Owners of mid-sized family gardens want a lawn that stays short without weekly work. They need a robotic lawn mower that works alone inside a buried boundary wire and returns to a charging dock, where it parks nose first. It must live outdoors all season and get through side passages. It must notice when it runs into something or is picked up, and anyone standing near must be able to stop it at once. Children and pets may be about, so the safety standard for robotic mowers (IEC 60335-2-107) applies.

The dock is fed by an existing 29 V power unit with a two-pole M12 plug. The boundary and guide wires arrive on a three-pole M16 plug. The dock must stay put when the mower drives in.

This is a middle-priced product: cost matters, but not above reliability. The maker is a garden-equipment firm with its own moulding and assembly. Its usual suppliers cover sheet metal, castings, machining, rubber, springs, electronics, motors and batteries.

| Target | Limit |
|---|---|
| Volume | 50,000 a year |
| Lawn | up to 2,000 m² |
| Cutting width | at least 200 mm |
| Cutting height | 25 to 55 mm, set by the user without tools |
| Travel speed | at least 0.35 m/s |
| Slope | 30% |
| Machine voltage | 24 V |
| Mowing time per charge | 2.5 h |
| Recharge | within 90 min |
| Blades at rest after stop or lift | within 2 s |
| Mower, length × width × height | 700 × 560 × 300 mm |
| Ground taken by dock with parked mower | 850 × 660 mm |
| Mass, mower and dock | 15 kg |
| Sealing | mower IP55, dock IPX2 |

The designer's answer:

I start with energy, because it limits everything else. A 24 V class, 4.0 Ah pack of twelve 18650 cells, six in series at 3.6 V each, holds 86 Wh, so 2.5 hours of mowing leaves 34 W on average for wheels, blades and electronics. I budget 11 kg for the mower. On a 30% slope the pull is 11 × 9.81 × 0.287 = 31 N, and I assume another 16 N of rolling drag in grass.

**Wheels that turn on the spot**

A steered axle is the first option. With about 300 mm of wheelbase and 45 degrees of lock, the nose corner sweeps a circle of about 1.3 m. Two separately driven rear wheels with free casters in front turn about the middle of the axle, and the nose sweeps 0.92 m. I take the second layout, which also needs no steering actuator.

The wheels are 210 mm over their lugs. Climbing takes 47 N × 0.105 m / 2 = 2.5 N m a wheel. A 20 W brushless motor with a 52:1 planetary gearbox, bought as one 42 mm unit, gives 3.5 N m rated and 7 N m peak. At 1,900 rpm it turns the wheel at 36.5 rpm, which is 0.40 m/s. With their supply cut, the motors alone would let the mower roll down a 30% slope into someone, so each has a brake at its inner end that springs shut without current. The slope asks 31 N × 0.105 m / 2 / 52 = 0.031 N m of it, and it holds 0.1 N m. It opens with 4 W and stays open at half the current, so the two take 2 W of the 34 W. They weigh about 0.2 kg, for which the 11 kg have room. The output shaft is 12 mm and runs in two 6901 bearings, 16 mm apart between centres. The wheel's middle lies 30 mm outside the outer one. Half the mower's weight, 54 N, loads that bearing with 54 × 46 / 16 = 155 N, against a static rating of about 1,460 N. A glass-filled nylon plate holds gearbox, bearings and lip seal, and enters the chassis through an O-ring.

Each caster is a smooth wheel, 94 by 52 mm, on a one-sided bent rod of 8 mm stainless steel. A fork would need a second leg and would collect grass on both sides. With 54 N on one wheel the rod's leg sees 54 × 40 / 50 = 43 MPa, and a threefold shock, with a third more in the bends, makes 172 MPa. Annealed 304 yields at about 205 MPa.

**Cutting on 34 watts**

A rigid steel bar of 220 × 40 × 2 mm weighs about 140 g and stores 24 J at 2,800 rpm, all of it behind a fixed edge. Three small blades that pivot on a disc weigh about 2.5 g each and carry about 1 J each, and they fold away when they strike a stone. I choose the disc. Its pivots lie at a radius of 84 mm and the tips cut 221 mm. A 45 W motor drives it directly, with 0.15 N m rated.

For the height, a screw with a 10 mm lead would need more than four turns, and no simple scale could show the setting. A helical cam lifts the cutter 41 mm in 310 degrees, so one dial reads from 20 to 61 mm in 31 steps of 1.3 mm. The motor stands in a moulded cup that slides in a tube of the chassis and rests on the cam by a lug. Both sliding faces are drafted alike for the mould, so their radial play grows from 0.3 mm at the lowest cut to 0.7 mm at the highest. I accept the small tilt this allows. A rubber bellows closes the gap between cup and chassis. The cutter comes down by its own weight, about 8 N, so the folds must stay thin and the tube greased.

**Feeling every bump and every lift**

A stiff bumper strip would only sense the front, and lifting would need another feeler. At 0.4 m/s the mower carries 0.5 × 11 × 0.4² = 0.88 J. A strip that gives 2 mm would meet an average of 440 N; 10 mm of travel brings that down to 88 N. So the whole outer shell floats on four posts. Each post has a spring that bends, and a slider that can rise 7 mm when the shell is lifted. Five ribs in the shell end the float at about 10 mm. Magnets in the sliders and one in the shell are read by Hall sensors through closed walls, so sensing a bump or a lift needs no opening in the sealed chassis. The posts end in balls that snap into rubber sockets. When someone lifts the mower by its shell, about 86 N of chassis hangs on the four of them. Lifted by one rear corner, most of it can hang on one socket, which holds about 60 N wet, and could drop on someone's feet. A slack strap near each post, hooked in from below, must tie shell to chassis, strong enough to catch it alone.

The red stop key has two magnets and two sensors, each with its own wire and latch. One latch brakes all three motors and the other cuts their supply 2 s later, which also shuts the wheel brakes. The disc, blades and rotor have an inertia of about 6.2 × 10⁻⁴ kg m², so 0.21 N m stops them in about 0.9 s. If the braking latch fails, though, the blades run on for 2 s and then coast, which misses the limit, so the second latch must brake them at once as well.

**Meeting the dock**

Recharging 4 Ah in 90 minutes takes at least 2.7 A; I plan 3.3 A, which leaves time for the tapering end. Sprung pins facing the nose would push the mower back out and would need it to stop within their stroke. I let two stainless leaves press down on nickel-plated brass strips in the top of the nose, under the dock's hood. Contact then holds with the mower about 7 mm short of its place or 9 mm past it, and the surfaces wipe clean. Sideways, a leaf has 10 mm each way before it meets a screw head. Forming one bend 6 degrees further than it sits drops the free crown by 61 × sin 6° = 6.4 mm, which gives about 4 N.

The dock's plate carries both wheel lanes, so the mower's weight helps to hold it down along with five ground screws, of which the model has only the holes yet. Whether it stays put in soft ground is to be tested. The two-pole M12 and three-pole M16 sockets face the back under the hood. The circuit board stands upright well above the plate; varnish, still to be specified, and the hood are meant to make the dock drip-proof.

**Making and closing it**

At 50,000 a year nearly every shape belongs in an injection mould. Thermoforming the shell would save on tooling, but its socket bosses, stop ribs and screw wells would become separate glued pieces. Shell, panels and dock tower are ASA for sunlight. The chassis halves are PC-ABS, the posts, motor plates and blade disc PA6-GF30, and the dock plate, motor cup and blade guard PP-GF30. The blades are stamped and hardened; boots, bellows and sockets are pressed EPDM. Motors, bearings, shaft seals, battery, radio module and connectors are bought.

The chassis is a tub and a lid. Fifteen screws squeeze a 3.6 mm silicone gasket by 0.8 mm, or 22%. Cam, cup and blade motor go into the tub early, then bellows and guard from below, the drive units, casters and boards. The lid arrives with keys, sensors and posts fitted. Its one cable to the main board has a loop, so it plugs in while the lid is held 150 mm up. Motor leads run inward to the main board, and the blade motor's lead has slack for its lift. Battery, wheels, disc and shell follow from outside, so an owner or workshop reaches them without parting the two chassis halves. Each blade comes off with one screw.

**Check against the brief**

- Volume: moulds and pressings suit it, but it is not shown; cycle times, cavities, assembly time and cost are not worked out yet.
- Lawn: 0.40 × 0.221 m/s covers 318 m²/h. With 90 min charges, working day and night, that is about 4,800 m² a day, or 2.4 passes over 2,000 m². Even coverage is to be tested.
- Cutting width: met, 221 mm. Height: met, 20 to 61 mm by the dial.
- Speed: met, 0.40 m/s.
- Slope: torque is met, 2.5 against 3.5 N m. Grip on wet grass is to be tested, also with the wheels braked.
- Voltage: met, 24 V class.
- Mowing time: to be tested. It holds only if the average stays under 34 W; with all motors at rated load the pack lasts about an hour. A power budget is still due.
- Recharge: 73 min by charge at 3.3 A; the tapering end is to be tested. The buyer must still say whether the power unit gives the 3.4 A this takes.
- Blade stop: not met yet if the braking latch fails; otherwise to be tested, 0.9 s of braking by calculation, and with cold boots also whether a lift of the nose sets it off.
- Boundary and homing: to be tested; two loop coils sense the wires.
- Side passages: it is 500 mm wide and turns within 0.92 m; the narrowest passage is to be asked of the buyer.
- Season outdoors: to be tested, above all sunlight on the PC-ABS lid.
- Mower size: met, 630 × 500 × 262 mm.
- Ground taken: met, about 755 × 593 mm.
- Mass: met by estimate, 13.1 kg with the wheel brakes, which leaves 1.9 kg for the straps and ground screws still to come.
- Sealing: to be tested for both.
- Safety standard: not met yet, because a lifted chassis can drop, and the blades run on if the braking latch fails; the rest is to be tested, above all how near a foot or hand can come to the blades, and whether a lift by the nose is noticed with cold boots.

Some weak spots stay open. The casters have no rocking beam, so on rough ground one wheel can lose load; if a drive wheel then slips in trials, they need one. The nose is light: I estimate only about 6 N on each front post when the shell is lifted there, so lift sensing depends on soft boots and a weak spring. A rise of 4 mm counts as a lift, and by then the spring is pressed 9.5 mm short. I estimate 0.3 N/mm for a boot, and allow three times that in the cold, which makes 3.6 N. A spring of 1 mm wire would add 3.0 N, and a child could raise the nose over running blades unnoticed. One of 0.8 mm wire adds 1.2 N, so 4.8 N are enough. All four posts take this spring, because the shell's own 22 N help to keep the sliders down. Cold boots, and false alarms on rough ground, are to be tested. A tilt sensor on the main board brakes the blades too, from 22°, but only as a second guard: it has to allow the 17° of a 30% slope, and on level ground the casters then hang 116 mm up. The model that follows still lacks the straps, and they may not be missing at its release. To be worked out are their anchors on shell and tub, a way to hook them in past wheels and casters, a length that leaves float and lift free, and their strength when the chassis drops into them. The underside below the blades is open, as cutting requires; if a test probe reaches them, the guard's skirt must be redrawn.

design.py (build123d, millimetres) builds the pieces and their assembly, and ends with product, the parts list, where each made piece names the folder of its shop programs. Part 1 of 4:

FILE: design.py
"""Boundary-wire robotic lawn mower, parked nose first in its charging dock. The nose points to -x."""
import math
from functools import cache, cached_property

from build123d import *


DECK_Z = 14  # the tips of the dock's studs, on which the mower stands
WALL = 3
SMALL_PILOT, SMALL_CLEAR, LARGE_PILOT, LARGE_CLEAR = 2.3, 3.3, 3.3, 4.6  # for thread-forming screws 2.9 and 4.2

# Drive wheels and their units; heights along the axle count from the mower's centre plane.
WHEEL_R, TREAD_R, TREAD_WALL, WHEEL_WIDTH, WHEEL_Y, LUGS = 105, 98, 3.4, 30, 174, 12
AXLE_X, AXLE_Z = -8, DECK_Z + WHEEL_R
SPOKES, SPOKE_TURN, FACE_SCREW_R, FACE_WALL, CAP_D = 5, 103, 56, 2.2, 54
HUB_FLATS, HUB_LENGTH, SHAFT_D, SHAFT_FLAT = 24, 16, 12, 4.5
GEAR_D, GEAR_RATIO, BRAKE_END, MOTOR_END, GEAR_START, GEAR_FACE, GEAR_SCREW_R = 42, 52, 18, 38, 96, 138, 18
MOUNT_Y, MOUNT_SCREWS, SPIGOT_D, NOSE_END = 155, [(x, y) for x in (-34, 34) for y in (-18, 18)], 47, 169
DRIVE_BEARINGS, DRIVE_SEAL, SEAT_6901 = (140, 156), 163, 23.92  # seats of two 6901 bearings and a 12 x 26 x 5 lip seal

# Casters
CASTER_X, CASTER_Y, CASTER_R, CASTER_HALF, CASTER_TRAIL = -335, 157, 47, 26, 28
ROD_D, ROD_BEND, ROD_SIDE, ROD_ARM_Z, ROD_TOP, ROD_END = 8, 12, 40, 116, 163, 24
CASTER_Z = DECK_Z + CASTER_R
DOME_Z, DOME_R = 157, 24.5
CASTER_TONGUE = 2.5
SWIVEL_BEARINGS, AXLE_BEARING, SEAT_608 = (130, 150), 13, 21.92  # press seats of 608 bearings

# Chassis
FLOOR_Z, NOSE_FLOOR_Z, FLANGE_Z, SEAM_Z, LEDGE_Z, CONSOLE_Z, RECESS_Z = 90, 126, 146, 152, 160, 258, 236
TUB_PLAN = [(-412, 80, 25), (-380, 121, 20), (-318, 121, 12), (-298, 146, 12), (96, 146, 40), (108, 50, 200)]
BODY_PLAN = [(-407, 52, 12), (-312, 58, 24), (-312, 119, 8), (-295, 141, 9), (-10, 141, 9), (2, 98, 22), (45, 84, 30), (72, 90, 20), (93, 121, 7), (103, 50, 200)]
CROWN = [(-420, 194, 184), (-330, 209, 199), (-233, 222, 208), (-159, 228, 213), (-88, 232, 218), (-4, 234, 221), (50, 231, 219), (85, 225, 214), (103, 213, 203), (112, 196, 186)]  # x, z on the centre line, z at the side
CONSOLE_PLAN = [(-252, 64, 9), (-215, 77, 60), (-122, 77, 30), (-76, 54, 60), (38, 44, 8)]
CONSOLE_FLARE = [(204, 30), (224, 12), (240, 4), (262, -1)]  # z, and how far the console's foot spreads there
RECESS_FLOOR, RECESS_RIM = [(-280, 49, 2), (-200, 54, 20), (-151, 29, 8)], [(-280, 52, 2), (-186, 66, 20), (-120, 33, 8)]
CHANNEL_PLAN, RAIL = [(-150, 28, 0), (-98, 35, 0), (-76, 38, 0), (60, 38, 0)], 1.4  # the shallow bed of overlay and keys, between two rails
DECK_SEAMS = [[(-160, 76), (-160, 85), (-173, 94), (-193, 105), (-265, 131)], [(-127, 76), (-127, 84), (-145, 95), (-176, 109), (-222, 124)]]
DECK_DIMPLE = (-216, 117)
TURRET_X, TURRET_Y, TURRET_TOP, TURRET_SLOPE = (-334, -312), 20, 224, 1.2  # the raised block on the nose
SEAL_TAB_X, SEAL_TAB_Y, SEAL_TAB_Z = (-192, -162), -166.3, (129, 182)  # carries the warranty seal across the seam
SEAM_SCREWS = [(x, s * y) for x, y in ((-425, 48), (-246, 160), (-153, 160), (-60, 160), (46, 160), (115, 102), (-384, 131)) for s in (-1, 1)] + [(122, 0)]
SEAM_PINS, PIN_D, PIN_TOP = [(-292, s * 160) for s in (-1, 1)], 7, 171
EAR_TOP, GASKET_HEIGHT, GASKET_SQUEEZE = 158, 3.6, 0.8
TUB_GATE, UPPER_GATE = (CASTER_X, 179.1, FLANGE_Z), (-153, 166.7, SEAM_Z)  # flat pads on both sides, where the gates are cut off
BATTERY_X, BATTERY_Y, BATTERY_Z = (62, 117), 70, (80, 137)  # the pack's room: its cells lie two long, in three nested rows of two (46 x 131 x 51)
BATTERY_PLUG, BATTERY_EAR, BATTERY_EAR_Z, BATTERY_SEAT = (86, 45), 14, 148, 0.6
SEAL_EDGES, SEAL_THICK, SEAL_GAP = (0.2, 3.6), 3, 2
RIB_PITCH, PILASTER = 22, (108, 85.4)  # the battery box's ribs, and the upright edge beside it
COVER_SCREWS = [(x, s * y) for x, y in ((53, 2 * RIB_PITCH), (92, 80.5), (124.7, 2 * RIB_PITCH)) for s in (-1, 1)]  # the last pair in the feet of the outer ribs
VENT_AT, CHARGE_AT, KEY_AT = (-285, -60), (-330, 0), (45, 100)
SCREW_SEAL, FACE_GROOVE = (5.4, 0.8), 1.15  # the recess of a 3 x 1 O-ring round a screw, and the groove depth of a 1.5 cord

# Boards: centre, size, underside and screws in the board's own coordinates
BOARD, BOARD_CORNER = 1.6, 3
MAIN_AT, MAIN_SIZE, MAIN_SCREWS = (0, 0, 150), (140, 156), [(x, y) for x in (-64, 64) for y in (-50, 50)]
SENSOR_AT, SENSOR_SIZE, SENSOR_SCREWS = (-362, 0, 140), (36, 154), [(10, y) for y in (-70, -22, 22, 70)]
PANEL_AT, PANEL_SIZE, PANEL_SCREWS = (-46, 0, 238), (58, 82), [(x, y) for x in (-24, 24) for y in (-36, 36)]
DOCK_AT, DOCK_SIZE, DOCK_SCREWS = (-492, 0, 140), (90, 120), [(x, y) for x in (-39, 39) for y in (-54, 54)]
HALL_SIZE, HALL_SCREWS, HALL_DROP = (32, 18), [(-11, 0), (11, 0)], 10.5  # each hangs with its top so far under the face that its magnet nears
STOP_BOARD_X, STOP_BOARD_SIZE, STOP_BOARD_SCREWS, STOP_SENSOR_X = 62.5, (16, 40), [(-3.5, y) for y in (-14, 14)], 5.3
MAIN_PLUGS = {"battery": (63, 28), "key": (52, 71), "charge": (2, 72), "left": (-63, 30), "right": (-63, -4), "blade": (-36, -71), "sensors": (-8, -71), "panel": (24, -71)}
PANEL_PLUGS = {"main": (6, 0), "stop": (23, -12), "start": (23, 12), "rear": (4, 30), "front": (-23, 0), "radio": (4, -30)}
SENSOR_PLUG, HALL_PLUG, STOP_BOARD_PLUG, DOCK_PLUG, DOCK_INLETS = (-6, -20), (0, -5.5), (-3.5, 0), (36, 0), {"power": (-37, -30), "wires": (-37, 2), "antenna": (-37, 34)}
MAGNET, BUMP_MAGNET, BUMP_GAP = (8, 4), (12, 5), 5  # diameter and height; all have their south pole down
RADIO_AT, RADIO_SCREW_Y = (-100, 0, 240), 36
LAMP_X, LAMP_YS, OVERLAY_X, OVERLAY_Y, OVERLAY_THICK = -60, (-24, -8, 8, 24), (-72, -16), 37, 0.4

# Cutter and height setting; the cutter's heights count from the blades.
CUT_HEIGHTS, CUT_SET, CUT_WIDTH = (20, 61), 42.5, 221  # the set height lies on a click, and so do both ends
CUTTER_X, BLADE_Z = -142, DECK_Z + CUT_SET
BLADE_LENGTH, BLADE_WIDTH, BLADE_THICK, BLADE_EYE, DISC_R, GUARD_R = 35, 18, 0.6, 9, 95, 117
BLADE_R = round(math.sqrt(CUT_WIDTH ** 2 - BLADE_WIDTH ** 2) / 2) - (BLADE_LENGTH - BLADE_EYE)  # of the pivots
BLADE_BORE, BLADE_BEVEL = 6.2, 20
HUB_SCREW_R, MOTOR_SCREW_R, GUARD_Z, CUP_FLOOR, CUP_TOP, CUP_R = 14, 20, 20, 22.5, 148, 36
SKIRT_Z, INSERT_D, INSERT_LENGTH = (2, -8), 5.6, 5.8  # the guard's lower edge at the front and the back; the blades' inserts
CUP_RING_D, KEY_SIZE, KEY_Z = 50, (2, 10), 9.5  # the O-ring under the blade motor, and the spindle's key
GUIDE_Z, GUIDE_R, LUG_Z, LUG_THICK, LUG_REACH = (100, 196), 36.7, 111, 4, 21
DIAL_X, DIAL_R, DIAL_Z, DIAL_SWEEP, CLICK = -217, 32, (237, 260), 310, 10
CAM_R, CAM_CORE_R, CAM_FLANGE_R, CAM_TOP, STEM_D, STEM_SHOULDER, STEM_TOP = 27, 17, 33.4, 200, 12, 227.7, 253
CAM_PLAY, NOTCH_DEPTH = 0.8, 0.8
CAM_Z, RISE = NOSE_FLOOR_Z + WALL, (CUT_HEIGHTS[1] - CUT_HEIGHTS[0]) / DIAL_SWEEP
DIAL_DOWN, DIAL_UP = ((h - CUT_SET) / RISE for h in CUT_HEIGHTS)
DETENT_R, DETENT_Z, DETENT_WIDTH, DETENT_THICK, DETENT_BEND = 30.5, 137.1, 5.4, 0.6, 2.4
DETENT_LEGS, DETENT_ANGLES, DETENT_HOLE = (9, 23.4, 1.5, 3), (-8, -37, 90), 4

# Shell posts: x, y and the underside of the base; the other heights count from there.
POSTS = [(x, s * y, z) for x, y, z in ((-356, 94, LEDGE_Z), (44, 124, LEDGE_Z + 10)) for s in (-1, 1)]
BALL_Z, BALL_D, POST_EAR, SOCKET_EAR, SHELL_LIFT, POST_TILT = 72, 11, 33, 17, 7, 18
POST_EAR_THICK, FOOT_TOP, TOWER_TOP, BEND_SPRING_Z, STUD_D, STUD_LENGTH = 3.5, 4, 27, (28, 48), 11.6, 5.6
STUD_LEAD = 2.7  # each stud's round thread has the mean pitch of the two spring coils that it takes; its crest stands between them, and its root, 10.2 across, is 0.2 over their bore
SHELL_FLOAT = (BALL_Z - sum(BEND_SPRING_Z) / 2) * math.sin(math.radians(POST_TILT))
# Ribs in the shell end its float: where each meets the chassis' flange, and the way from there to the skin
BUFFERS = [((-419.55, s * 30), (-1, 0)) for s in (-1, 1)] + [((128.45, 0), (1, 0))] + [((-246, s * 166.45), (0, s)) for s in (-1, 1)]
BUFFER_FOOT, BUFFER_THICK = 141, 1.7
GREEN_SCREWS = [(x, s * y) for x, y in ((-400, 84), (-322, 184), (-52, 141), (16, 160)) for s in (-1, 1)]
TRIM_SCREWS = [(-236, s * 125) for s in (-1, 1)]
TRIM_COVER_SCREWS = [(x, s * y) for x, y in ((-322, 30), (-284, 119)) for s in (-1, 1)]
PANEL_BOSS = 14  # from a panel's face down to the end of its screw boss
LEAD_CLIP, SOCKET_SPIGOT = (-412, 9, 210), (5, 2.6)
SHELL_SPRUE, SPRUE_DRILL = (-295, 0), 6  # under the trim cover
BADGE_AT, BADGE_SIZE, BADGE_TILT = (-316, 0, 264.6), (25, 130), 5
COVER_LINE, COVER_LINE_END, COVER_LINE_SIZE = [(-347, 0, 400), (-339, 80, 60), (-312, 127, 30), (-250, 123, 0)], -262, (1.4, 0.4)  # the styling line round the trim cover: width, depth
STRIP_AT, STRIP_SIZE, STRIP_SCREW_Y = (-388, 31, 249), (16, 50, 1), 20

# Keys
KEY_FLOOR_Z, HOUSING_X, HOUSING_Y, HOUSING_TOP = 250, (-14, 39), 36.5, (274, 261.5)
HOUSING_SCREWS = [(x, s * y) for x, y in ((-8, 22), (31, 27)) for s in (-1, 1)]
START_X, START_SIZE, START_TRAVEL, START_SEAT, MAGNET_Y = 10, (25, 52), 4.5, 264, 13
STOP_PIVOT, STOP_SPRING_X, STOP_BASE_Z, STOP_SEAT, STOP_SWING = (32, 254), 60, 239.5, 250, 6.2

# Dock
PLATE_PLAN = [(-584, 0, 900), (-549, 236, 75), (-200, 288, 2500), (150, 299, 84), (188, 0, 900)]
PLATE_TOP, PEDESTAL_TOP = 11, 29
RIM_EDGE, RIM_WIDTH, RIM_GROOVES, GROOVE_START = 2.5, 30, (8, 16, 24), -480
PEDESTAL_PLAN, PEDESTAL_FOOT = [(-577, 0, 400), (-559, 107, 12), (-432, 107, 10)], [(-578, 0, 400), (-561, 121, 14), (-424, 122, 16)]
PLATE_SPRUE = (-200, 14)
SOCKET_WALL, SOCKET_Z, DOCK_SOCKETS = (-524, 42, 76), 56, ((-19, 12), (19, 16))  # its face, half width and top; y and thread of the sockets of power unit and wires
GUIDE_CHANNEL, ANTENNA_RUN, ANTENNA_HOLE, WIRE_SLOT = (8, 5), (130, 104), (-510, 56), (2.6, 4)  # ways for the guide wire and the homing antenna
CABLE_SLOT = (-548, 9)  # its inner end and half its width
PEG_HOLES = [(x, s * y) for x, y in ((-502, 202), (73, 245)) for s in (-1, 1)] + [(-50, -78)]  # the fifth clears the guide wire
STUD_PITCH, STUD_ROWS, STUD_FIELD = (14.6, 14), 7, [(-418, 148, 8), (90, 148, 10), (80, 252, 60), (-190, 249, 900), (-410, 220, 45)]
CHEEK_X = (-479.8, -469)
TOWER_X, TOWER_TOP_Z, TOWER_WALL = (-500, -480), 232, 2.5
TOWER_SECTION = [(103.4, PEDESTAL_TOP, 2), (102.4, 66, 4), (91, 84, 4), (86, 200, 10), (58, TOWER_TOP_Z, 10)]
TOWER_BOLTS, LEAF_BOLT_X, NUT_SEAT = [(-491, y) for y in (-70, 70)], -491, 2.7
BUTTRESS_Y, BUTTRESS_TOP = 80, 86
LATCH_AT, LATCH_SIZE, LATCH_BARB = (-508, 46), (12, 22), 105.8
LEAF_WIDTH, LEAF_THICK, LEAF_BEND, LEAF_HOLE, LEAF_LEGS = 14, 1, 4, 7, (21, 30, 60, 20)
LEAF_RISE, LEAF_FALL, LEAF_LEAD_IN = 45, 6, 45  # slopes of the contact leaf's legs as it sits on its strip; the last two meet in its crown
LEAF_ANGLES = (LEAF_RISE, -LEAF_RISE - LEAF_FALL, LEAF_FALL + LEAF_LEAD_IN)
LEAF_FREE = 6  # preload: degrees by which the second bend is formed further than it sits; with the mower away the crown hangs 7 mm under the strip's face
GUSSET_Y, GUSSET_FOOT = 8, 190  # beside each leaf's nut

_ = None
# The shell's lines plan, nose to tail. Each rib runs from the lower edge (line 0) over the bumper's chamfer and the side ledge (2, 3), the louvres (4, 5),
# the belt (6, 7), the green panel (7 to 13) and the top frame (13 to 17) into the opening (18).
SHELL_RIBS = [
    [(-468, 0, 55), (-467, 0, 84), (-465, 0, 108), (-461, 0, 114), _, _, (-459, 0, 172), (-453, 0, 183), _, (-450, 0, 194), (-428, 0, 217), (-401, 0, 235), (-388, 0, 243), (-375, 0, 249), (-369, 0, 252), _, (-362, 0, 259), (-287, 0, 266), (-278, 0, 256)],
    [(-462, 70, 55), (-461, 70, 84), (-459, 70, 108), (-455, 69, 114), _, _, (-453, 68, 172), (-447, 66, 183), _, (-444, 65, 195), (-423, 62, 217), (-397, 58, 235), (-383, 67, 243), (-368, 71, 250), (-362, 69, 253), _, (-356, 64, 260), (-284, 45, 266), (-275, 42, 256)],
    [(-443, 140, 55), (-442, 139, 84), (-440, 138, 108), (-436, 137, 114), _, _, (-434, 136, 172), (-427, 132, 183), _, (-424, 130, 196), (-403, 118, 220), (-379, 108, 238), (-366, 104, 247), (-358, 101, 251), (-352, 99, 254), _, (-345, 95, 263), (-281, 76, 267), (-271, 66, 257)],
    [(-422, 190, 55), (-421, 189, 84), (-419, 187, 108), (-415, 185, 114), _, _, (-413, 184, 172), (-408, 181, 183), _, (-405, 178, 198), (-387, 161, 222), (-367, 141, 240), (-354, 131, 249), (-348, 126, 252), (-343, 121, 255), _, (-336, 115, 264), (-276, 92, 268), (-265, 77, 258)],
    [(-400, 217, 55), (-399, 216, 84), (-397, 214, 108), (-394, 210, 114), _, _, (-393, 208, 172), (-389, 204, 183), _, (-387, 201, 199), (-371, 182, 224), (-352, 159, 242), (-340, 147, 251), (-335, 143, 254), (-330, 138, 257), _, (-322, 131, 266), (-269, 101, 268), (-258, 82, 258)],
    [(-382, 230, 55), (-381, 229, 83), (-383, 224, 109), (-381, 219, 115), _, _, (-372, 219, 172), (-370, 215, 183), _, (-366, 211, 199), (-350, 193, 225), (-328, 171, 243), (-311, 159, 253), (-306, 154, 256), (-302, 148, 259), _, (-299, 138, 267), (-255, 107, 269), (-246, 86, 259)],
    [(-362, 239, 55), (-362, 238, 82), (-371, 229, 111), (-370, 224, 119), (-361, 224, 136), (-354, 224, 154), (-347, 224, 172), (-347, 220, 183), _, (-343, 215, 199), (-323, 198, 227), (-296, 178, 246), (-278, 165, 256), (-273, 158, 258), (-274, 150, 261), _, (-276, 140, 268), (-226, 110, 270), (-220, 88, 259)],
    [(-340, 245, 55), (-340, 244, 81), (-352, 237, 106), (-355, 234, 118), (-345, 233, 135), (-336, 232, 153), (-326, 230, 170), (-330, 222, 183), _, (-328, 216, 199), (-304, 200, 228), (-267, 178, 249), (-260, 163, 258), (-262, 154, 261), (-258, 149, 264), _, (-236, 138, 270), (-195, 112, 271), (-190, 89, 259)],
    [(-315, 248, 55), (-315, 247, 80), (-320, 243, 98), (-320, 239, 104), _, _, (-308, 229, 170), (-314, 222, 183), _, (-313, 216, 199), (-281, 202, 227), (-237, 176, 251), (-218, 162, 261), (-207, 149, 262), (-209, 146, 265), _, (-213, 136, 271), (-187, 112, 272), (-180, 89, 260)],
    [(-285, 250, 55), (-285, 249, 80), (-287, 246, 96), (-287, 239, 101), _, _, (-290, 228, 170), (-298, 221, 183), _, (-298, 215, 196), (-226, 179, 239), (-215, 169, 252), (-194, 157, 263), (-184, 138, 265), (-185, 135, 267), _, (-186, 123, 273), (-172, 113, 273), (-165, 89, 261)],
    [(-235, 250, 55), (-235, 249, 80), (-235, 247, 95), (-233, 234, 101), _, _, (-222, 222, 170), (-222, 215, 183), _, (-215, 210, 195), (-165, 172, 246), (-164, 169, 254), (-147, 153, 265), (-139, 135, 266), (-138, 133, 268), _, (-128, 119, 273), (-110, 108, 273), (-112, 84, 262)],
    [(-190, 250, 55), (-190, 249, 80), (-186, 247, 95), (-182, 226, 102), _, _, (-155, 214, 170), (-151, 210, 183), _, (-147, 206, 197), (-108, 171, 241), (-102, 162, 252), (-86, 143, 265), (-79, 127, 265), (-77, 124, 267), _, (-66, 108, 272), (-63, 86, 272), (-72, 67, 261)],
    [(-160, 250, 55), (-158, 249, 80), (-156, 246, 97), (-150, 221, 105), (-136, 218, 127), (-123, 215, 149), (-110, 213, 173), (-99, 211, 189), _, (-93, 209, 207), (-60, 171, 231), (-35, 153, 250), (-12, 132, 261), (-19, 117, 264), (-19, 114, 266), _, (-15, 99, 271), (-10, 81, 271), (-12, 62, 260)],
    [(-110, 250, 55), (-115, 249, 80), (-132, 245, 102), (-121, 241, 120), (-111, 239, 148), (-99, 237, 176), (-87, 236, 194), (-71, 232, 208), (-67, 219, 222), (-61, 206, 234), (-45, 183, 244), (-16, 153, 255), (13, 129, 260), (14, 111, 262), (15, 108, 264), _, (18, 92, 270), (18, 78, 270), (16, 60, 260)],
    [(-48, 250, 55), (-56, 249, 82), (-66, 248, 108), (-66, 247, 128), (-58, 246, 155), (-50, 245, 182), (-42, 243, 207), (-33, 232, 230), (-26, 215, 240), (-19, 196, 246), (-10, 176, 253), (10, 150, 258), (34, 125, 260), (38, 106, 262), (38, 103, 264), _, (39, 87, 269), (38, 76, 269), (35, 59, 259)],
    [(-22, 249, 63), _, _, _, _, _, (6, 243, 208), (13, 231, 235), (17, 209, 245), (21, 184, 250), (28, 165, 256), (40, 143, 259), (54, 121, 260), (57, 103, 261), (57, 100, 263), _, (57, 82, 268), (54, 74, 268), (50, 58, 258)],
    [(24, 246, 110), _, _, _, _, _, (42, 243, 191), (52, 233, 224), (55, 202, 241), (58, 168, 250), (66, 152, 253), (73, 134, 256), (77, 115, 258), (74, 101, 260), (73, 98, 262), _, (74, 77, 267), (69, 70, 267), (63, 56, 258)],
    [(71, 243, 162), _, _, _, _, _, (68, 242, 170), (75, 235, 207), (87, 192, 226), (89, 144, 244), (96, 132, 247), (98, 120, 251), (96, 109, 255), (86, 101, 258), (85, 97, 260), _, (87, 71, 266), (81, 65, 266), (73, 53, 257)],
    [(90, 236, 182), _, _, _, _, _, (88, 235, 189), (87, 233, 194), (102, 182, 208), (108, 139, 227), _, _, _, (108, 96, 249), (105, 91, 253), _, (98, 63, 264), (91, 58, 265), (82, 48, 256)],
    [(134, 178, 165), _, _, _, _, _, (132, 176, 177), (130, 174, 182), (127, 150, 199), (125, 120, 217), _, _, _, (120, 81, 241), (116, 76, 247), _, (105, 51, 263), (98, 47, 264), (89, 40, 255)],
    [(156, 100, 140), _, _, _, _, _, (154, 99, 170), (153, 98, 178), (149, 88, 200), (142, 74, 220), _, _, _, (131, 48, 242), (126, 45, 248), _, (109, 28, 263), (102, 26, 264), (93, 23, 255)],
    [(162, 0, 135), _, _, _, _, _, (160, 0, 170), (159, 0, 178), (154, 0, 200), (147, 0, 220), _, _, _, (134, 0, 242), (128, 0, 248), _, (110, 0, 263), (103, 0, 264), (94, 0, 255)],
]
SHELL_CREASES = {1: (0, 13), 2: (0, 12), 3: (0, 12), 6: (0, 21), 7: (0, 21), 9: (0, 12), 10: (9, 11), 11: (9, 11), 12: (7, 13), 13: (0, 13), 14: (0, 8), 16: (0, 21), 17: (0, 21)}
SHELL_KNUCKLES = {1: (11, 13), 6: (3, 7), 7: (3, 16), 8: (9, 16), 9: (9, 16), 10: (17, 18), 11: (17, 18), 12: (3, 11), 13: (3, 7), 17: (0, 6), 18: (0, 7)}
SHELL_WALL, PANEL_WALL, PANEL_SINK, SEAM_GAP = 3.2, 1.8, 2.0, 0.35
LEVEL_RIMS = (PEDESTAL_TOP, 55, 183)  # the lower edges of hood, shell and green panel
GREEN_FIELD = [(0, 12, 7, 11), (1, 17, 11, 13), (12, 17, 9, 11)]  # blocks of (first rib, last rib, first line, last line)
TRIM_FIELD = [(0, 7, 13, 15), (6, 7, 15, 18)]
COVER_FIELD = [(0, 6, 15, 18)]
LOUVRES = {0.6: (0, 6, 3, 4), 1.2: (0, 6, 4, 5), 1.8: (0, 6, 5, 7)}

# The dock's hood. Ribs run from the centre line round the corner to the open edge; lines climb from the skirt over the roof to its tip.
HOOD_RIBS = [
    [(-573, 0, 29), (-572, 0, 69), (-567, 0, 82), (-565, 0, 120), (-558, 0, 134), (-551, 0, 185), (-538, 0, 212), (-505, 0, 241), (-460, 0, 268), (-420, 0, 278), (-388, 0, 281), (-381, 0, 274)],
    [(-569, 52, 29), (-568, 52, 69), (-563, 52, 82), (-561, 54, 120), (-553, 55, 135), (-545, 61, 185), (-532, 64, 211), (-501, 66, 239), (-459, 62, 266), (-420, 57, 276), (-392, 52, 279), (-385, 52, 272)],
    [(-567, 62, 29), (-566, 62, 69), (-561, 61, 82), (-559, 62, 120), (-557, 63, 135), (-549, 68, 185), (-535, 70, 212), (-502, 72, 238), (-459, 69, 265), (-421, 65, 275), (-396, 62, 278), (-388, 63, 271)],
    [(-561, 96, 29), (-560, 95, 69), (-555, 89, 82), (-552, 87, 120), (-550, 86, 135), (-543, 82, 185), (-531, 80, 211), (-499, 79, 237), (-458, 76, 264), (-422, 72, 274), (-400, 69, 277), (-392, 72, 270)],
    [(-551, 106.5, 29), (-550, 105, 69), (-546, 97, 82), (-543, 95, 120), (-541, 94, 135), (-535, 90, 183), (-524, 88, 206), (-495, 86, 231), (-455, 83, 258), (-422, 79, 268), (-404, 76, 272), (-397, 77, 267)],
    [(-538, 107.5, 29), (-537, 106, 69), (-534, 98, 82), (-531, 96, 120), (-529, 95, 135), (-524, 92, 182), (-514, 90, 204), (-489, 88, 227), (-452, 85, 253), (-420, 81, 264), (-404, 78, 268), (-398, 78, 265)],
    [(-483, 107.5, 29), (-482, 106, 69), (-481, 98, 82), (-480, 96, 120), (-479, 95, 135), (-477, 93, 180), (-475, 92, 200), (-470, 91, 215), (-442, 88, 240), (-416, 84, 256), (-405, 81, 261), (-400, 80, 263)],
]
HOOD_CREASES = {1: (0, 6), 2: (0, 6), 3: (0, 1), 4: (0, 1), 10: (0, 3)}
HOOD_KNUCKLES = {1: (4, 6), 2: (4, 6)}


# ---------------------------------------------------------------- sculpted skins

def filled(rib):
    """A rib's points; those left open (_) lie evenly between their neighbours."""
    known = [k for k, p in enumerate(rib) if p]
    out = []
    for a, b in zip(known, known[1:]):
        out += [Vector(rib[a]) + (Vector(rib[b]) - Vector(rib[a])) * (k / (b - a)) for k in range(b - a)]
    return out + [Vector(rib[-1])]


def handles(line, sharp):
    """The two inner Bezier points of each span of a curve through line, with corners where sharp."""
    spans = [b - a for a, b in zip(line, line[1:])]
    ways = [None if sharp[k] or k in (0, len(spans)) else
            (spans[k - 1] / spans[k - 1].length ** 2 + spans[k] / spans[k].length ** 2).normalized() for k in range(len(line))]
    out = []
    for a, span, start, end in zip(line, spans, ways, ways[1:]):
        start, end = (w and w * span.length for w in (start, end))
        start, end = start or (span * 1.5 - end * 0.5 if end else span), end or (span * 1.5 - start * 0.5 if start else span)
        if abs(span.Z) < 1e-6 and round(a.Z) in LEVEL_RIMS:
            start, end = (Vector(w.X, w.Y, 0) for w in (start, end))
        out.append((a + start / 3, a + span - end / 3))
    return out


def sewn(faces):
    solid = Solid(Shell(list(faces)))
    return solid if solid.volume > 0 else Solid(solid.wrapped.Reversed())


def ruled(a, b):
    return Face.make_bezier_surface([list(a), list(b)])


class Skin:
    """A symmetric surface through a lines plan: ribs from the centre line outward, each with a point on every line.
    creases = {line: (first rib, last rib)} and knuckles = {rib: (first line, last line)} stay sharp; cells are (rib, line), negative ribs on the -y side."""

    def __init__(self, ribs, creases, knuckles, closed=False):
        half = [filled(r) for r in ribs]
        self.last, self.lines, self.closed, self.creases, self.knuckles = len(half) - 1, len(half[0]), closed, creases, knuckles
        self.net = {(j, i): Vector(p.X, math.copysign(p.Y, j), p.Z) for j in range(-self.last, self.last + 1) for i, p in enumerate(half[abs(j)])}
        self.cells = [(j, i) for j in range(-self.last, self.last) for i in range(self.lines - 1)]
        normal = {v: sum((self.normal(c) for c in self.round(v, self.cells)), Vector()).normalized() for v in self.net}
        self.inward = {}
        for v, p in self.net.items():  # walls are measured level where the skin is steep and plumb where it is shallow, so that seams draw from the mould
            near = [w for w in ((self.wrap(v[0] + a), v[1] + b) for a in (-1, 0, 1) for b in range(-3, 4)) if w in self.net]
            n = sum((normal[w] * math.exp(-((self.net[w] - p).length / 16) ** 2) for w in near), Vector()).normalized()
            steep = 1 if p.Z in LEVEL_RIMS else min(max((0.8 - n.Z) / 0.3, 0), 1)
            way = Vector(n.X * steep, n.Y * steep, 1 - steep)
            self.inward[v] = -way / way.dot(n)

    def wrap(self, j):
        return (j + self.last) % (2 * self.last) - self.last if self.closed else j

    def round(self, vertex, cells):
        return [c for c in ((self.wrap(vertex[0] - a), vertex[1] - b) for a in (0, 1) for b in (0, 1)) if c in cells]

    def normal(self, cell):
        j, i = cell
        return (self.net[j + 1, i] - self.net[j, i + 1]).cross(self.net[j, i] - self.net[j + 1, i + 1]).normalized()

    def field(self, *blocks):
        """The cells of blocks (first rib, last rib, first line, last line), on both sides."""
        return {(s, i) for a, b, c, d in blocks for j in range(a, b) for s in (j, -j - 1) for i in range(c, d)}

    def borders(self, cells):
        """(cell, side, neighbour) for each side; sides 0 to 3 face the rib before, the rib after, the line below and the line above."""
        return [((j, i), side, (self.wrap(j + a), i + b)) for j, i in sorted(cells) for side, (a, b) in enumerate(((-1, 0), (1, 0), (0, -1), (0, 1)))]

    def patches(self, depth, shift=None):
        """The 4 x 4 Bezier points of every cell, depth under the skin (a number, or one for each vertex)."""
        net = {v: p + self.inward[v] * (depth[v] if isinstance(depth, dict) else depth) + (shift or {}).get(v, Vector()) for v, p in self.net.items()}
        inside = lambda spans, k: spans[0] <= k <= spans[1]
        ribs = list(range(-self.last, self.last + 1))
        ring = [self.last - 1, *ribs, 1 - self.last] if self.closed else ribs
        up = {j: handles([net[j, i] for i in range(self.lines)], [inside(self.creases.get(i, (1, 0)), abs(j)) for i in range(self.lines)]) for j in ribs}
        along = {i: handles([net[j, i] for j in ring], [inside(self.knuckles.get(abs(j), (1, 0)), i) for j in ring])[self.closed:] for i in range(self.lines)}
        out = {}
        for j, i in self.cells:
            a, d = ([net[k, i], *up[k][i], net[k, i + 1]] for k in (j, j + 1))
            b, c = ([low, low + e[1] - e[0], high + e[2] - e[3], high] for e, low, high in zip((a, d), along[i][j + self.last], along[i + 1][j + self.last]))
            out[j, i] = [a, b, c, d]
        return out

    @staticmethod
    def edge(patch, side):
        return (patch[0], patch[3], [r[0] for r in patch], [r[3] for r in patch])[side]

    def faces(self, cells, wall, sunk=None, gap=0.0):
        """Outer faces, inner faces and outline curves of a wall over cells. sunk: {cell: depth} of recessed fields; gap: the seam's play."""
        sunk, ways = sunk or {}, {}
        rim = [(c, side) for c, side, other in self.borders(cells) if other not in cells]
        for (j, i), side in rim:
            a, b = (((j, i + 1), (j, i)), ((j + 1, i), (j + 1, i + 1)), ((j, i), (j + 1, i)), ((j + 1, i + 1), (j, i + 1)))[side]
            for v in (a, b):
                ways[v] = ways.get(v, Vector()) + (self.net[b] - self.net[a]).cross(self.normal((j, i))).normalized()
        shift = {v: way * (gap / (way.Z if self.net[v].Z in LEVEL_RIMS and way.Z > 0.1 else way.length)) for v, way in ways.items()}
        level = {d: self.patches(d, shift) for d in {0, *sunk.values()}}
        relief = {v: way * (1 if self.net[v].Z in LEVEL_RIMS else 1.7) for v, way in shift.items()}
        under = self.patches({v: wall + max(sunk.get(c, 0) for c in self.round(v, self.cells)) for v in self.net}, relief)
        top = {c: level[sunk.get(c, 0)][c] for c in cells}
        steps = [ruled(self.edge(top[c], side), self.edge(top[other], side ^ 1)) for c, side, other in self.borders(cells) if other in cells and sunk.get(c, 0) < sunk.get(other, 0)]
        outer = [Face.make_bezier_surface(top[c]) for c in sorted(cells)] + steps
        inner = [Face.make_bezier_surface(under[c]) for c in sorted(cells)] + [ruled(self.edge(top[c], side), self.edge(under[c], side)) for c, side in rim]
        return outer, inner, [self.edge(top[c], side) for c, side in rim]

    def solid(self, *args, **words):
        outer, inner, _outline = self.faces(*args, **words)
        return sewn(outer + inner)

    @cache
    def above(self, x, y):
        """The skin's point over (x, y), and its normal."""
        over = lambda points: all(min(tuple(p)[k] for p in points) <= at <= max(tuple(p)[k] for p in points) for k, at in enumerate((x, y)))
        near = [Face.make_bezier_surface(patch) for patch in self.surface if over(sum(patch, []))]
        point, normal = next(hit for face in near for hit in face.find_intersection_points(Axis((x, y, 0), (0, 0, 1))))
        return point, normal * math.copysign(1, normal.Z)

    def beyond(self, start, way):
        """The skin's point on a level line from start along x or y, and its outward normal."""
        k = int(bool(way.X))
        over = lambda points: all(min(tuple(p)[i] for p in points) <= tuple(start)[i] <= max(tuple(p)[i] for p in points) for i in (k, 2))
        near = [Face.make_bezier_surface(patch) for patch in self.surface if over(sum(patch, []))]
        point, normal = max((hit for face in near for hit in face.find_intersection_points(Axis(start, way))), key=lambda hit: hit[0].dot(way))
        return point, normal * math.copysign(1, normal.dot(way))

    @cached_property
    def surface(self):
        return list(self.patches(0).values())


SHELL = Skin(SHELL_RIBS, SHELL_CREASES, SHELL_KNUCKLES, closed=True)
HOOD = Skin(HOOD_RIBS, HOOD_CREASES, HOOD_KNUCKLES)


# ---------------------------------------------------------------- sketches and drafted features

def lean(height, draft):
    return abs(height) * math.tan(math.radians(draft))


def both_sides(half):
    """A whole outline from its +y half, which runs from nose to tail."""
    return [(x, -y, r) for x, y, r in half if y] + half[::-1]


def oblong(x0, x1, y0, y1, r=0):
    return [(x0, y0, r), (x1, y0, r), (x1, y1, r), (x0, y1, r)]


def sketch(corners, grow=0.0, on=Plane.XY):
    """A face through corners (u, v) or (u, v, radius), grown outward by grow."""
    points, radii = [Vector(c[0], c[1]) for c in corners], [c[2] if len(c) > 2 else 0 for c in corners]
    if sum(a.cross(b).Z for a, b in zip(points, points[1:] + points[:1])) < 0:
        points, radii = points[::-1], radii[::-1]
    bends = []
    for k, (p, r) in enumerate(zip(points, radii)):
        a, b = (p - points[k - 1]).normalized(), (points[(k + 1) % len(points)] - p).normalized()
        turn, out = math.atan2(a.cross(b).Z, a.dot(b)), Vector(a.Y + b.Y, -a.X - b.X).normalized()
        p, r = p + out * (grow / math.cos(turn / 2)), r and max(r + grow * math.copysign(1, turn), 0.4)
        run = r * abs(math.tan(turn / 2))
        bends.append((p - a * run, p - out * math.copysign(r / math.cos(turn / 2) - r, turn), p + b * run, r))
    edges = []
    for (start, middle, end, r), following in zip(bends, bends[1:] + bends[:1]):
        edges += ([Edge.make_three_point_arc(start, middle, end)] if r else []) + [Edge.make_line(end, following[0])]
    return on * Face(Wire(edges))


def section(corners):
    """A sketch in the xz plane: (radius, z) for a revolve, or (x, z) for a side view."""
    return sketch(corners, on=Plane.XZ)


def tiers(corners, levels, ruled_sides=True):
    """A solid through the outline at levels (z, grow)."""
    return Solid.make_loft([sketch(corners, grow, Plane.XY.offset(z)).outer_wire() for z, grow in levels], ruled_sides)


def prism(corners, z0, z1, draft=1.0, grow=0.0):
    """The outline at z0, narrowing toward z1."""
    return tiers(corners, [(z0, grow), (z1, grow - lean(z1 - z0, draft))])


def cone(d, z0, z1, draft=1.0, at=(0, 0)):
    """A round boss or hole, d across at z0 and narrowing toward z1."""
    base = Plane((at[0], at[1], z0), x_dir=(1, 0, 0), z_dir=(0, 0, z1 - z0))
    return Solid.make_cone(d / 2, d / 2 - lean(z1 - z0, draft), abs(z1 - z0), base) if draft else Solid.make_cylinder(d / 2, abs(z1 - z0), base)


def bore(d, z0, z1, at=(0, 0)):
    return cone(d, z0, z1, 0, at)


def turned(*profile):
    """A solid of revolution about z, through points (radius, z)."""
    return Solid.revolve(section(profile), 360, Axis.Z)


def block(x0, x1, y0, y1, z0, z1):
    return Solid.make_box(abs(x1 - x0), abs(y1 - y0), abs(z1 - z0), Plane((min(x0, x1), min(y0, y1), min(z0, z1))))


def across(corners, y):
    """A side view (x, z), drawn out from -y to y."""
    return Solid.extrude(sketch(corners, on=Plane.XZ.offset(y)), (0, 2 * y, 0))


def circle_of(r, count, start=0):
    return [(r * math.cos(a), r * math.sin(a)) for a in (math.radians(start + 360 * k / count) for k in range(count))]


def folded(legs, angles, thick, radius):
    """The side view of a strip that starts along +x with its underside at z = 0: flat legs, and bends between them (positive: up)."""
    at, heading, low, high = Vector(), 0.0, [], []
    way = lambda a: Vector(math.cos(math.radians(a)), 0, math.sin(math.radians(a)))
    for leg, angle in zip(legs, (*angles, 0)):
        end = at + way(heading) * leg
        low.append(Edge.make_line(at, end))
        high.append(Edge.make_line(at + way(heading + 90) * thick, end + way(heading + 90) * thick))
        reach = radius + thick if angle > 0 else -radius
        centre = end + way(heading + 90) * reach
        for edges, r in ((low, reach), (high, reach - thick)) if angle else ():
            edges.append(Edge.make_three_point_arc(*(centre - way(heading + 90 + angle * f) * r for f in (0, 0.5, 1))))
        heading += angle
        at = centre - way(heading + 90) * reach
    return Face(Wire([*low, Edge.make_line(at, at + way(heading + 90) * thick), *high, Edge.make_line((0, 0, 0), (0, 0, thick))]))


def beside(spots, origin):
    """Places on a level board, in the product's coordinates."""
    return [(origin[0] + u, origin[1] + v) for u, v in spots]


def blended(shape, radius, pick):
    """The shape with the picked edges rounded."""
    return shape.fillet(radius, [edge for edge in shape.edges() if pick(edge)])


# ---------------------------------------------------------------- floating shell

def up_to_skin(d, at, z, depth, draft=0.7):
    """A boss, d across at its end at z, that widens up to a plane depth under the shell's skin."""
    point, normal = SHELL.above(*at)
    top = point.Z + d
    return cone(d + 2 * lean(top - z, draft), top, z, draft, at).split(Plane(point - normal * depth, z_dir=normal), Keep.BOTTOM)


def boss_end(at):
    return round(SHELL.above(*at)[0].Z) - PANEL_BOSS


def panel_bosses(screws):
    return [up_to_skin(6.5, at, boss_end(at), PANEL_WALL / 2).cut(bore(SMALL_PILOT, boss_end(at), boss_end(at) + 9, at)) for at in screws]


def buffer(at, way):
    """A rib that hangs inside the shell, and meets the chassis at the end of the shell's float."""
    way, depth = Vector(*way), PANEL_SINK + 0.9
    edge = Vector(*at) + way * SHELL_FLOAT
    place, top = Plane(edge, x_dir=way, z_dir=(0, 0, 1)), SHELL.above(edge.X, edge.Y)[0].Z
    skin = [SHELL.beyond(edge + Vector(0, 0, z), way) for z in range(BUFFER_FOOT - 3, round(top), 5)]
    wall = [((p - edge).dot(way) - depth * n.dot(way), p.Z - depth * n.Z) for p, n in skin]
    rib = prism(oblong(0.15, 70, -BUFFER_THICK / 2, BUFFER_THICK / 2), BUFFER_FOOT, top, -0.55)
    return place * rib.intersect(across([(-9, wall[0][1]), *wall, (-9, wall[-1][1])], 5)).solid()


def shell_fields():
    """How deep each recessed cell lies: beds for the panels, and the bumper's louvres, which are steps."""
    beds = {c: PANEL_SINK for c in SHELL.field(*GREEN_FIELD, *TRIM_FIELD, *COVER_FIELD)}
    return beds | {c: depth for depth, louvre in LOUVRES.items() for c in SHELL.field(louvre)}


BUMP_AT = (sum(TURRET_X) / 2 - 1.5, 0)
SOCKET_SCREWS = [(x, y + s * SOCKET_EAR, z + BALL_Z - 4) for x, y, z in POSTS for s in (-1, 1)]
STRIP_SCREWS = [(STRIP_AT[0], s * STRIP_AT[1] + t * STRIP_SCREW_Y) for s in (-1, 1) for t in (-1, 1)]


def shell_features():
    """Bosses under the skin, bosses on it, and the wells and holes through it."""
    wells, mid_wall = GREEN_SCREWS + TRIM_SCREWS + TRIM_COVER_SCREWS, PANEL_SINK + SHELL_WALL / 2
    under = [up_to_skin(12, at, boss_end(at) - 2.5, mid_wall) for at in wells]
    roof = lambda x, y: round(SHELL.above(x, y)[0].Z) - 6
    for (x, y, z), spigot in [(at, SOCKET_SPIGOT[1]) for at in SOCKET_SCREWS] + [(LEAD_CLIP, 0)]:  # a spigot takes the screw's force through the rubber
        boss = up_to_skin(6.6, (x, y), z, mid_wall)
        boss = boss.fuse(cone(SOCKET_SPIGOT[0], z, z - spigot, 1, (x, y))) if spigot else boss
        under.append(boss.cut(cone(SMALL_PILOT + 0.1, z - spigot, roof(x, y), 0.6, (x, y))))
    under += [cone(7.5, STRIP_AT[2] - 10.5, STRIP_AT[2] - 12, 3, at) for at in STRIP_SCREWS]
    cap = BALL_Z + math.sqrt((BALL_D / 2) ** 2 - 2 ** 2)  # a hollow pin bears on each post's ball
    under += [up_to_skin(7.6, (x, y), z + cap, mid_wall).cut(cone(4, z + cap, roof(x, y), 1, (x, y))) for x, y, z in POSTS]
    (d, height), low = BUMP_MAGNET, TURRET_TOP + BUMP_GAP  # the collision sensor's magnet hangs over the turret
    under += [up_to_skin(d + 3.6, BUMP_AT, low, mid_wall).cut(bore(d, low, low + height, BUMP_AT), cone(d - 1, low, roof(*BUMP_AT), 1, BUMP_AT))] + [buffer(*rib) for rib in BUFFERS]
    over = [cone(7.5, STRIP_AT[2] - 10.5, STRIP_AT[2], 1, at) for at in STRIP_SCREWS]
    holes = [cone(8.2, boss_end(at) + 20, boss_end(at), 1, at).fuse(bore(SMALL_CLEAR, boss_end(at) - 3.5, boss_end(at) + 1, at)) for at in wells]
    holes += [bore(SMALL_PILOT, STRIP_AT[2] - 9.5, STRIP_AT[2] + 1, at) for at in STRIP_SCREWS] + [cone(9, STRIP_AT[2], STRIP_AT[2] - 16, 1, (STRIP_AT[0], 0))]
    return under, over, holes


def make_shell():
    under, over, holes = shell_features()
    with BuildPart() as shell:
        add(SHELL.solid(set(SHELL.cells), SHELL_WALL, shell_fields()), clean=False)
        add(under + over, clean=False)
        add(holes + [bore(SPRUE_DRILL, 250, 270, SHELL_SPRUE)], mode=Mode.SUBTRACT, clean=False)
    return shell.part


def panel(field, features, line=None):
    with BuildPart() as part:
        add(SHELL.solid(SHELL.field(*field), PANEL_WALL, gap=SEAM_GAP), clean=False)
        add(features, clean=False)
        if line:
            add(line, mode=Mode.SUBTRACT, clean=False)
    return part.part


BADGE_PLACE = Pos(*BADGE_AT) * Rot(0, -BADGE_TILT, 0)
BADGE_PLAN = oblong(-BADGE_SIZE[0] / 2, BADGE_SIZE[0] / 2, -BADGE_SIZE[1] / 2, BADGE_SIZE[1] / 2, 3)


def badge_pad():
    return BADGE_PLACE * prism(BADGE_PLAN, -2, 0, 10, 0.8)


def cover_line():
    plan, (width, depth), heights = both_sides(COVER_LINE), COVER_LINE_SIZE, (250, 275)
    strip = prism(plan, *heights, 0, width / 2).cut(prism(plan, *heights, 0, -width / 2), block(COVER_LINE_END, 0, -150, 150, *heights))
    return strip.cut(Pos(0, 0, -depth) * SHELL.solid(SHELL.field(*COVER_FIELD), PANEL_WALL)).solids().sort_by(Axis.Z)[-1]


def make_green_panel():
    return panel(GREEN_FIELD, panel_bosses(GREEN_SCREWS))


def make_front_trim():
    return panel(TRIM_FIELD, panel_bosses(TRIM_SCREWS))


def make_trim_cover():
    return panel(COVER_FIELD, panel_bosses(TRIM_COVER_SCREWS) + [badge_pad()], cover_line())


def make_badge():
    with BuildPart() as badge:
        add(prism(BADGE_PLAN, 0, 1.2, 5))
    return badge.part


THROAT_R = 4.4
THROAT_Z = -math.sqrt((BALL_D / 2) ** 2 - THROAT_R ** 2)

def make_socket():
    """Snaps over a post's ball, whose centre is the origin. In 80 Shore A its throat holds 60 N wet, twice a rear post's share of the chassis."""
    with BuildPart() as socket:
        add(prism(oblong(-5.5, 5.5, -SOCKET_EAR - 5.5, SOCKET_EAR + 5.5, 5), -7, -4))
        add(cone(21, -7, 4))
        Sphere(BALL_D / 2, mode=Mode.SUBTRACT)
        revolve(section([(0, -7), (7.8, -7), (THROAT_R, THROAT_Z), (THROAT_R, 0), (0, 0)]), Axis.Z, mode=Mode.SUBTRACT)
        add([cone(BALL_D, 0, 4, -1.5)] + [bore(SOCKET_SPIGOT[0], -7, -4, (0, s * SOCKET_EAR)) for s in (-1, 1)], mode=Mode.SUBTRACT)
    return socket.part


STRIP_PLAN = oblong(-STRIP_SIZE[0] / 2, STRIP_SIZE[0] / 2, -STRIP_SIZE[1] / 2, STRIP_SIZE[1] / 2, 3)


def make_charging_strip():
    with BuildPart() as strip:
        extrude(sketch(STRIP_PLAN), STRIP_SIZE[2])
        add([bore(SMALL_CLEAR, 0, STRIP_SIZE[2], (0, s * STRIP_SCREW_Y)) for s in (-1, 1)], mode=Mode.SUBTRACT)
    return strip.part


# ---------------------------------------------------------------- shell posts

def make_post_base():
    with BuildPart() as base:
        revolve(section([(27, 0), (26.8, 6), (23, 6), (22.9, 12), (14.5, 12), (14.2, TOWER_TOP), (6.57, TOWER_TOP), (6.73, FOOT_TOP + SHELL_LIFT), (8.1, FOOT_TOP + SHELL_LIFT),
                         (8.3, TOWER_TOP - 2.5), (11.8, TOWER_TOP - 2.5), (12.1, 9.6), (20.4, 9.6), (20.6, 3.6), (24.4, 3.6), (24.5, 0)]), Axis.Z)
        with PolarLocations(POST_EAR, 2):
            add(prism(oblong(-7.5, 4.5, -4.5, 4.5, 2), 0, POST_EAR_THICK))
            add(bore(SMALL_CLEAR, 0, POST_EAR_THICK), mode=Mode.SUBTRACT)
    return base.part


def thread(d, pitch, start, end, male=False):
    return {"male": male, "d": d, "pitch": pitch, "from": start, "to": end}


SLIDER_THREAD, TIP_THREAD = (thread(STUD_D, STUD_LEAD, [0, 0, z + s * STUD_LENGTH], [0, 0, z], True) for z, s in zip(BEND_SPRING_Z, (1, -1)))


def make_post_slider():
    """The bending spring screws onto its stud; the lift sensor's magnet sits in its foot."""
    low, r, (d, height) = BEND_SPRING_Z[0], STUD_D / 2, MAGNET
    with BuildPart() as slider:
        revolve(section([(11, 0), (10.9, FOOT_TOP), (6.55, FOOT_TOP), (6.3, low), (r, low), (r, low + STUD_LENGTH - 0.4), (r - 0.4, low + STUD_LENGTH), (0, low + STUD_LENGTH), (0, low + STUD_LENGTH - 2),
                         (2.8, low + STUD_LENGTH - 2), (3, low - 2), (3.2, low - 2), (d / 2 - 0.4, height + 0.2), (d / 2, height + 0.2), (d / 2, 0), (6.5, 0), (6.6, 1.8), (8.9, 1.8), (9, 0)]), Axis.Z)
    return slider.part


def make_post_tip():
    """The bending spring screws onto its stud; the boot's collar sits in the groove under its flange."""
    top, r = BEND_SPRING_Z[1], STUD_D / 2
    with BuildPart() as tip:
        revolve(section([(0, top - STUD_LENGTH), (r - 0.4, top - STUD_LENGTH), (r, top - STUD_LENGTH + 0.4), (r, top), (9, top), (9.2, top - 4.6), (12.6, top - 4.6), (13.4, top - 3.8), (13.4, top - 3), (11, top - 3), (11, top), (14, top),
                         (14, top + 2.6), (3.3, top + 3.3), (3.3, BALL_Z), (0, BALL_Z)]), Axis.Z)
        with PolarLocations(0, 2, angular_range=180):
            add(across([(-6, top + 2), (6, top + 2), (5.2, BALL_Z - 11), (3.4, BALL_Z - 7), (-3.4, BALL_Z - 7), (-5.2, BALL_Z - 11)], 1.2))
        with Locations((0, 0, BALL_Z)):
            Sphere(BALL_D / 2)
        add(cone(4.5, top - STUD_LENGTH, BALL_Z + 2.5, 0.6), mode=Mode.SUBTRACT)  # cored
    return tip.part


def pleats(crests, roots, wall):
    """The section of a bellows from its outer crests and the roots between them, as (radius, z); each fold has a flat, narrower on its hollow side."""
    folds = [p for pair in zip(crests, roots) for p in pair] + [crests[-1]]
    outer, inner = ([(r - 0.7 * (-1) ** k - inset, z + s * (0.45 + flank * (-1) ** k)) for k, (r, z) in enumerate(folds) for s in (-1, 1)] for inset, flank in ((0, 0.3), (wall, -0.3)))
    return outer, inner[::-1]


def make_post_boot():
    """Its lower collar is stretched over the base, where a tie clamps it, and its upper one into the tip's groove."""
    top = BEND_SPRING_Z[1]
    # The folds are deep and thin, so that the light nose of the chassis draws them out when the shell is lifted
    outer, inner = pleats([(28.5 - k * 0.7, 14 + k * 4.4) for k in range(7)], [(22 - k * 0.7, 16.2 + k * 4.4) for k in range(6)], 1.1)
    with BuildPart() as boot:
        revolve(section([(22.4, 6), (25, 6), (25, 11.5), *outer, (21.5, top - 4), (18, top - 1.5), (14, top), (10.6, top), (10.6, top - 3), (14, top - 3), (19.8, top - 5.2), *inner, (22.4, 12.2)]), Axis.Z)
    return boot.part


# ---------------------------------------------------------------- chassis

TUB, BODY = both_sides(TUB_PLAN), both_sides(BODY_PLAN)
AXLES = [Pos(AXLE_X, 0, AXLE_Z) * Rot(0, 0, turn) * Rot(90, 0, 0) for turn in (0, 180)]  # left and right: z points outward, y up
CASTERS = [(CASTER_X, s * CASTER_Y) for s in (-1, 1)]
BATTERY_ROOM = oblong(*BATTERY_X, -BATTERY_Y, BATTERY_Y, 6)
BATTERY_LID = both_sides([(47, 52, 6), (60, 70, 6), (80, 87, 6), (110, 87, 3), (113, 76, 4), (124, 74, 8), (136, 48, 12)])
BATTERY_SCREWS = [(BATTERY_PLUG[0], BATTERY_PLUG[1] + s * BATTERY_EAR) for s in (-1, 1)]
DETENT_PLACE = Pos(DIAL_X - DETENT_R, 37, DETENT_Z) * Rot(0, 0, -90)
DETENT_SCREW = (DIAL_X - DETENT_R, DETENT_PLACE.position.Y - DETENT_HOLE)


def band(outer, inner, z0, z1):
    """A wall that follows the seam, between two distances from the tub's outline; it thins toward z1."""
    return prism(TUB, z0, z1, 1, outer).cut(prism(TUB, z0, z1, -1, inner))


def under_tub(wall):
    """The room under the raised nose and over the cutter, grown by wall."""
    top = NOSE_FLOOR_Z + wall
    nose = across([(-450, 70), (-450, top), (-271 + 0.6 * wall, top), (-241 + 1.1 * wall, 70)], 200)
    return nose.fuse(prism([(-290, -59), (CUTTER_X + 60, -59, 50), (CUTTER_X + 60, 59, 50), (-290, 59)], 75, top, 1, wall + 0.5))


def toward_tub(at):
    """A place at a seam screw, its x axis square to the flange and pointing outward."""
    edge = sketch(TUB).outer_wire().closest_points(Vector(*at))[0]
    return Plane((*at, 0), x_dir=Vector(*at) - edge, z_dir=(0, 0, 1)), (Vector(*at) - edge).length


def ear(at, width, root, z0, z1):
    place, gap = toward_tub(at)
    return place * prism([(root - gap, -width / 2), (width / 2, -width / 2, width / 2 - 0.2), (width / 2, width / 2, width / 2 - 0.2), (root - gap, width / 2)], z0, z1)


def seal_tab(root, z0, z1, end):
    """Half of the warranty seal's tab: a bridge from the flange between z0 and z1, and a plate that runs on to end."""
    (x0, x1), y = SEAL_TAB_X, SEAL_TAB_Y
    return [prism(oblong(x0, x1, y, -TUB_PLAN[3][1] - root), z0, z1), prism(oblong(x0, x1, y, y + WALL), z0, end)]


def gate_pads(x, y, z):
    return [prism(oblong(x - 2.6, x + 2.6, s * (y - 2.4), s * y), z, z + WALL) for s in (-1, 1)]


def sump(wall):
    """The step in the floor on which the battery cover lies, shrunk by wall."""
    top, low = FLOOR_Z + 5.5, BATTERY_Z[0] + (wall or 1)
    return prism(BATTERY_LID, top, low, 1, 0.02 - wall).intersect(prism(TUB, top, low, 1, -1.5 - wall)).solid()
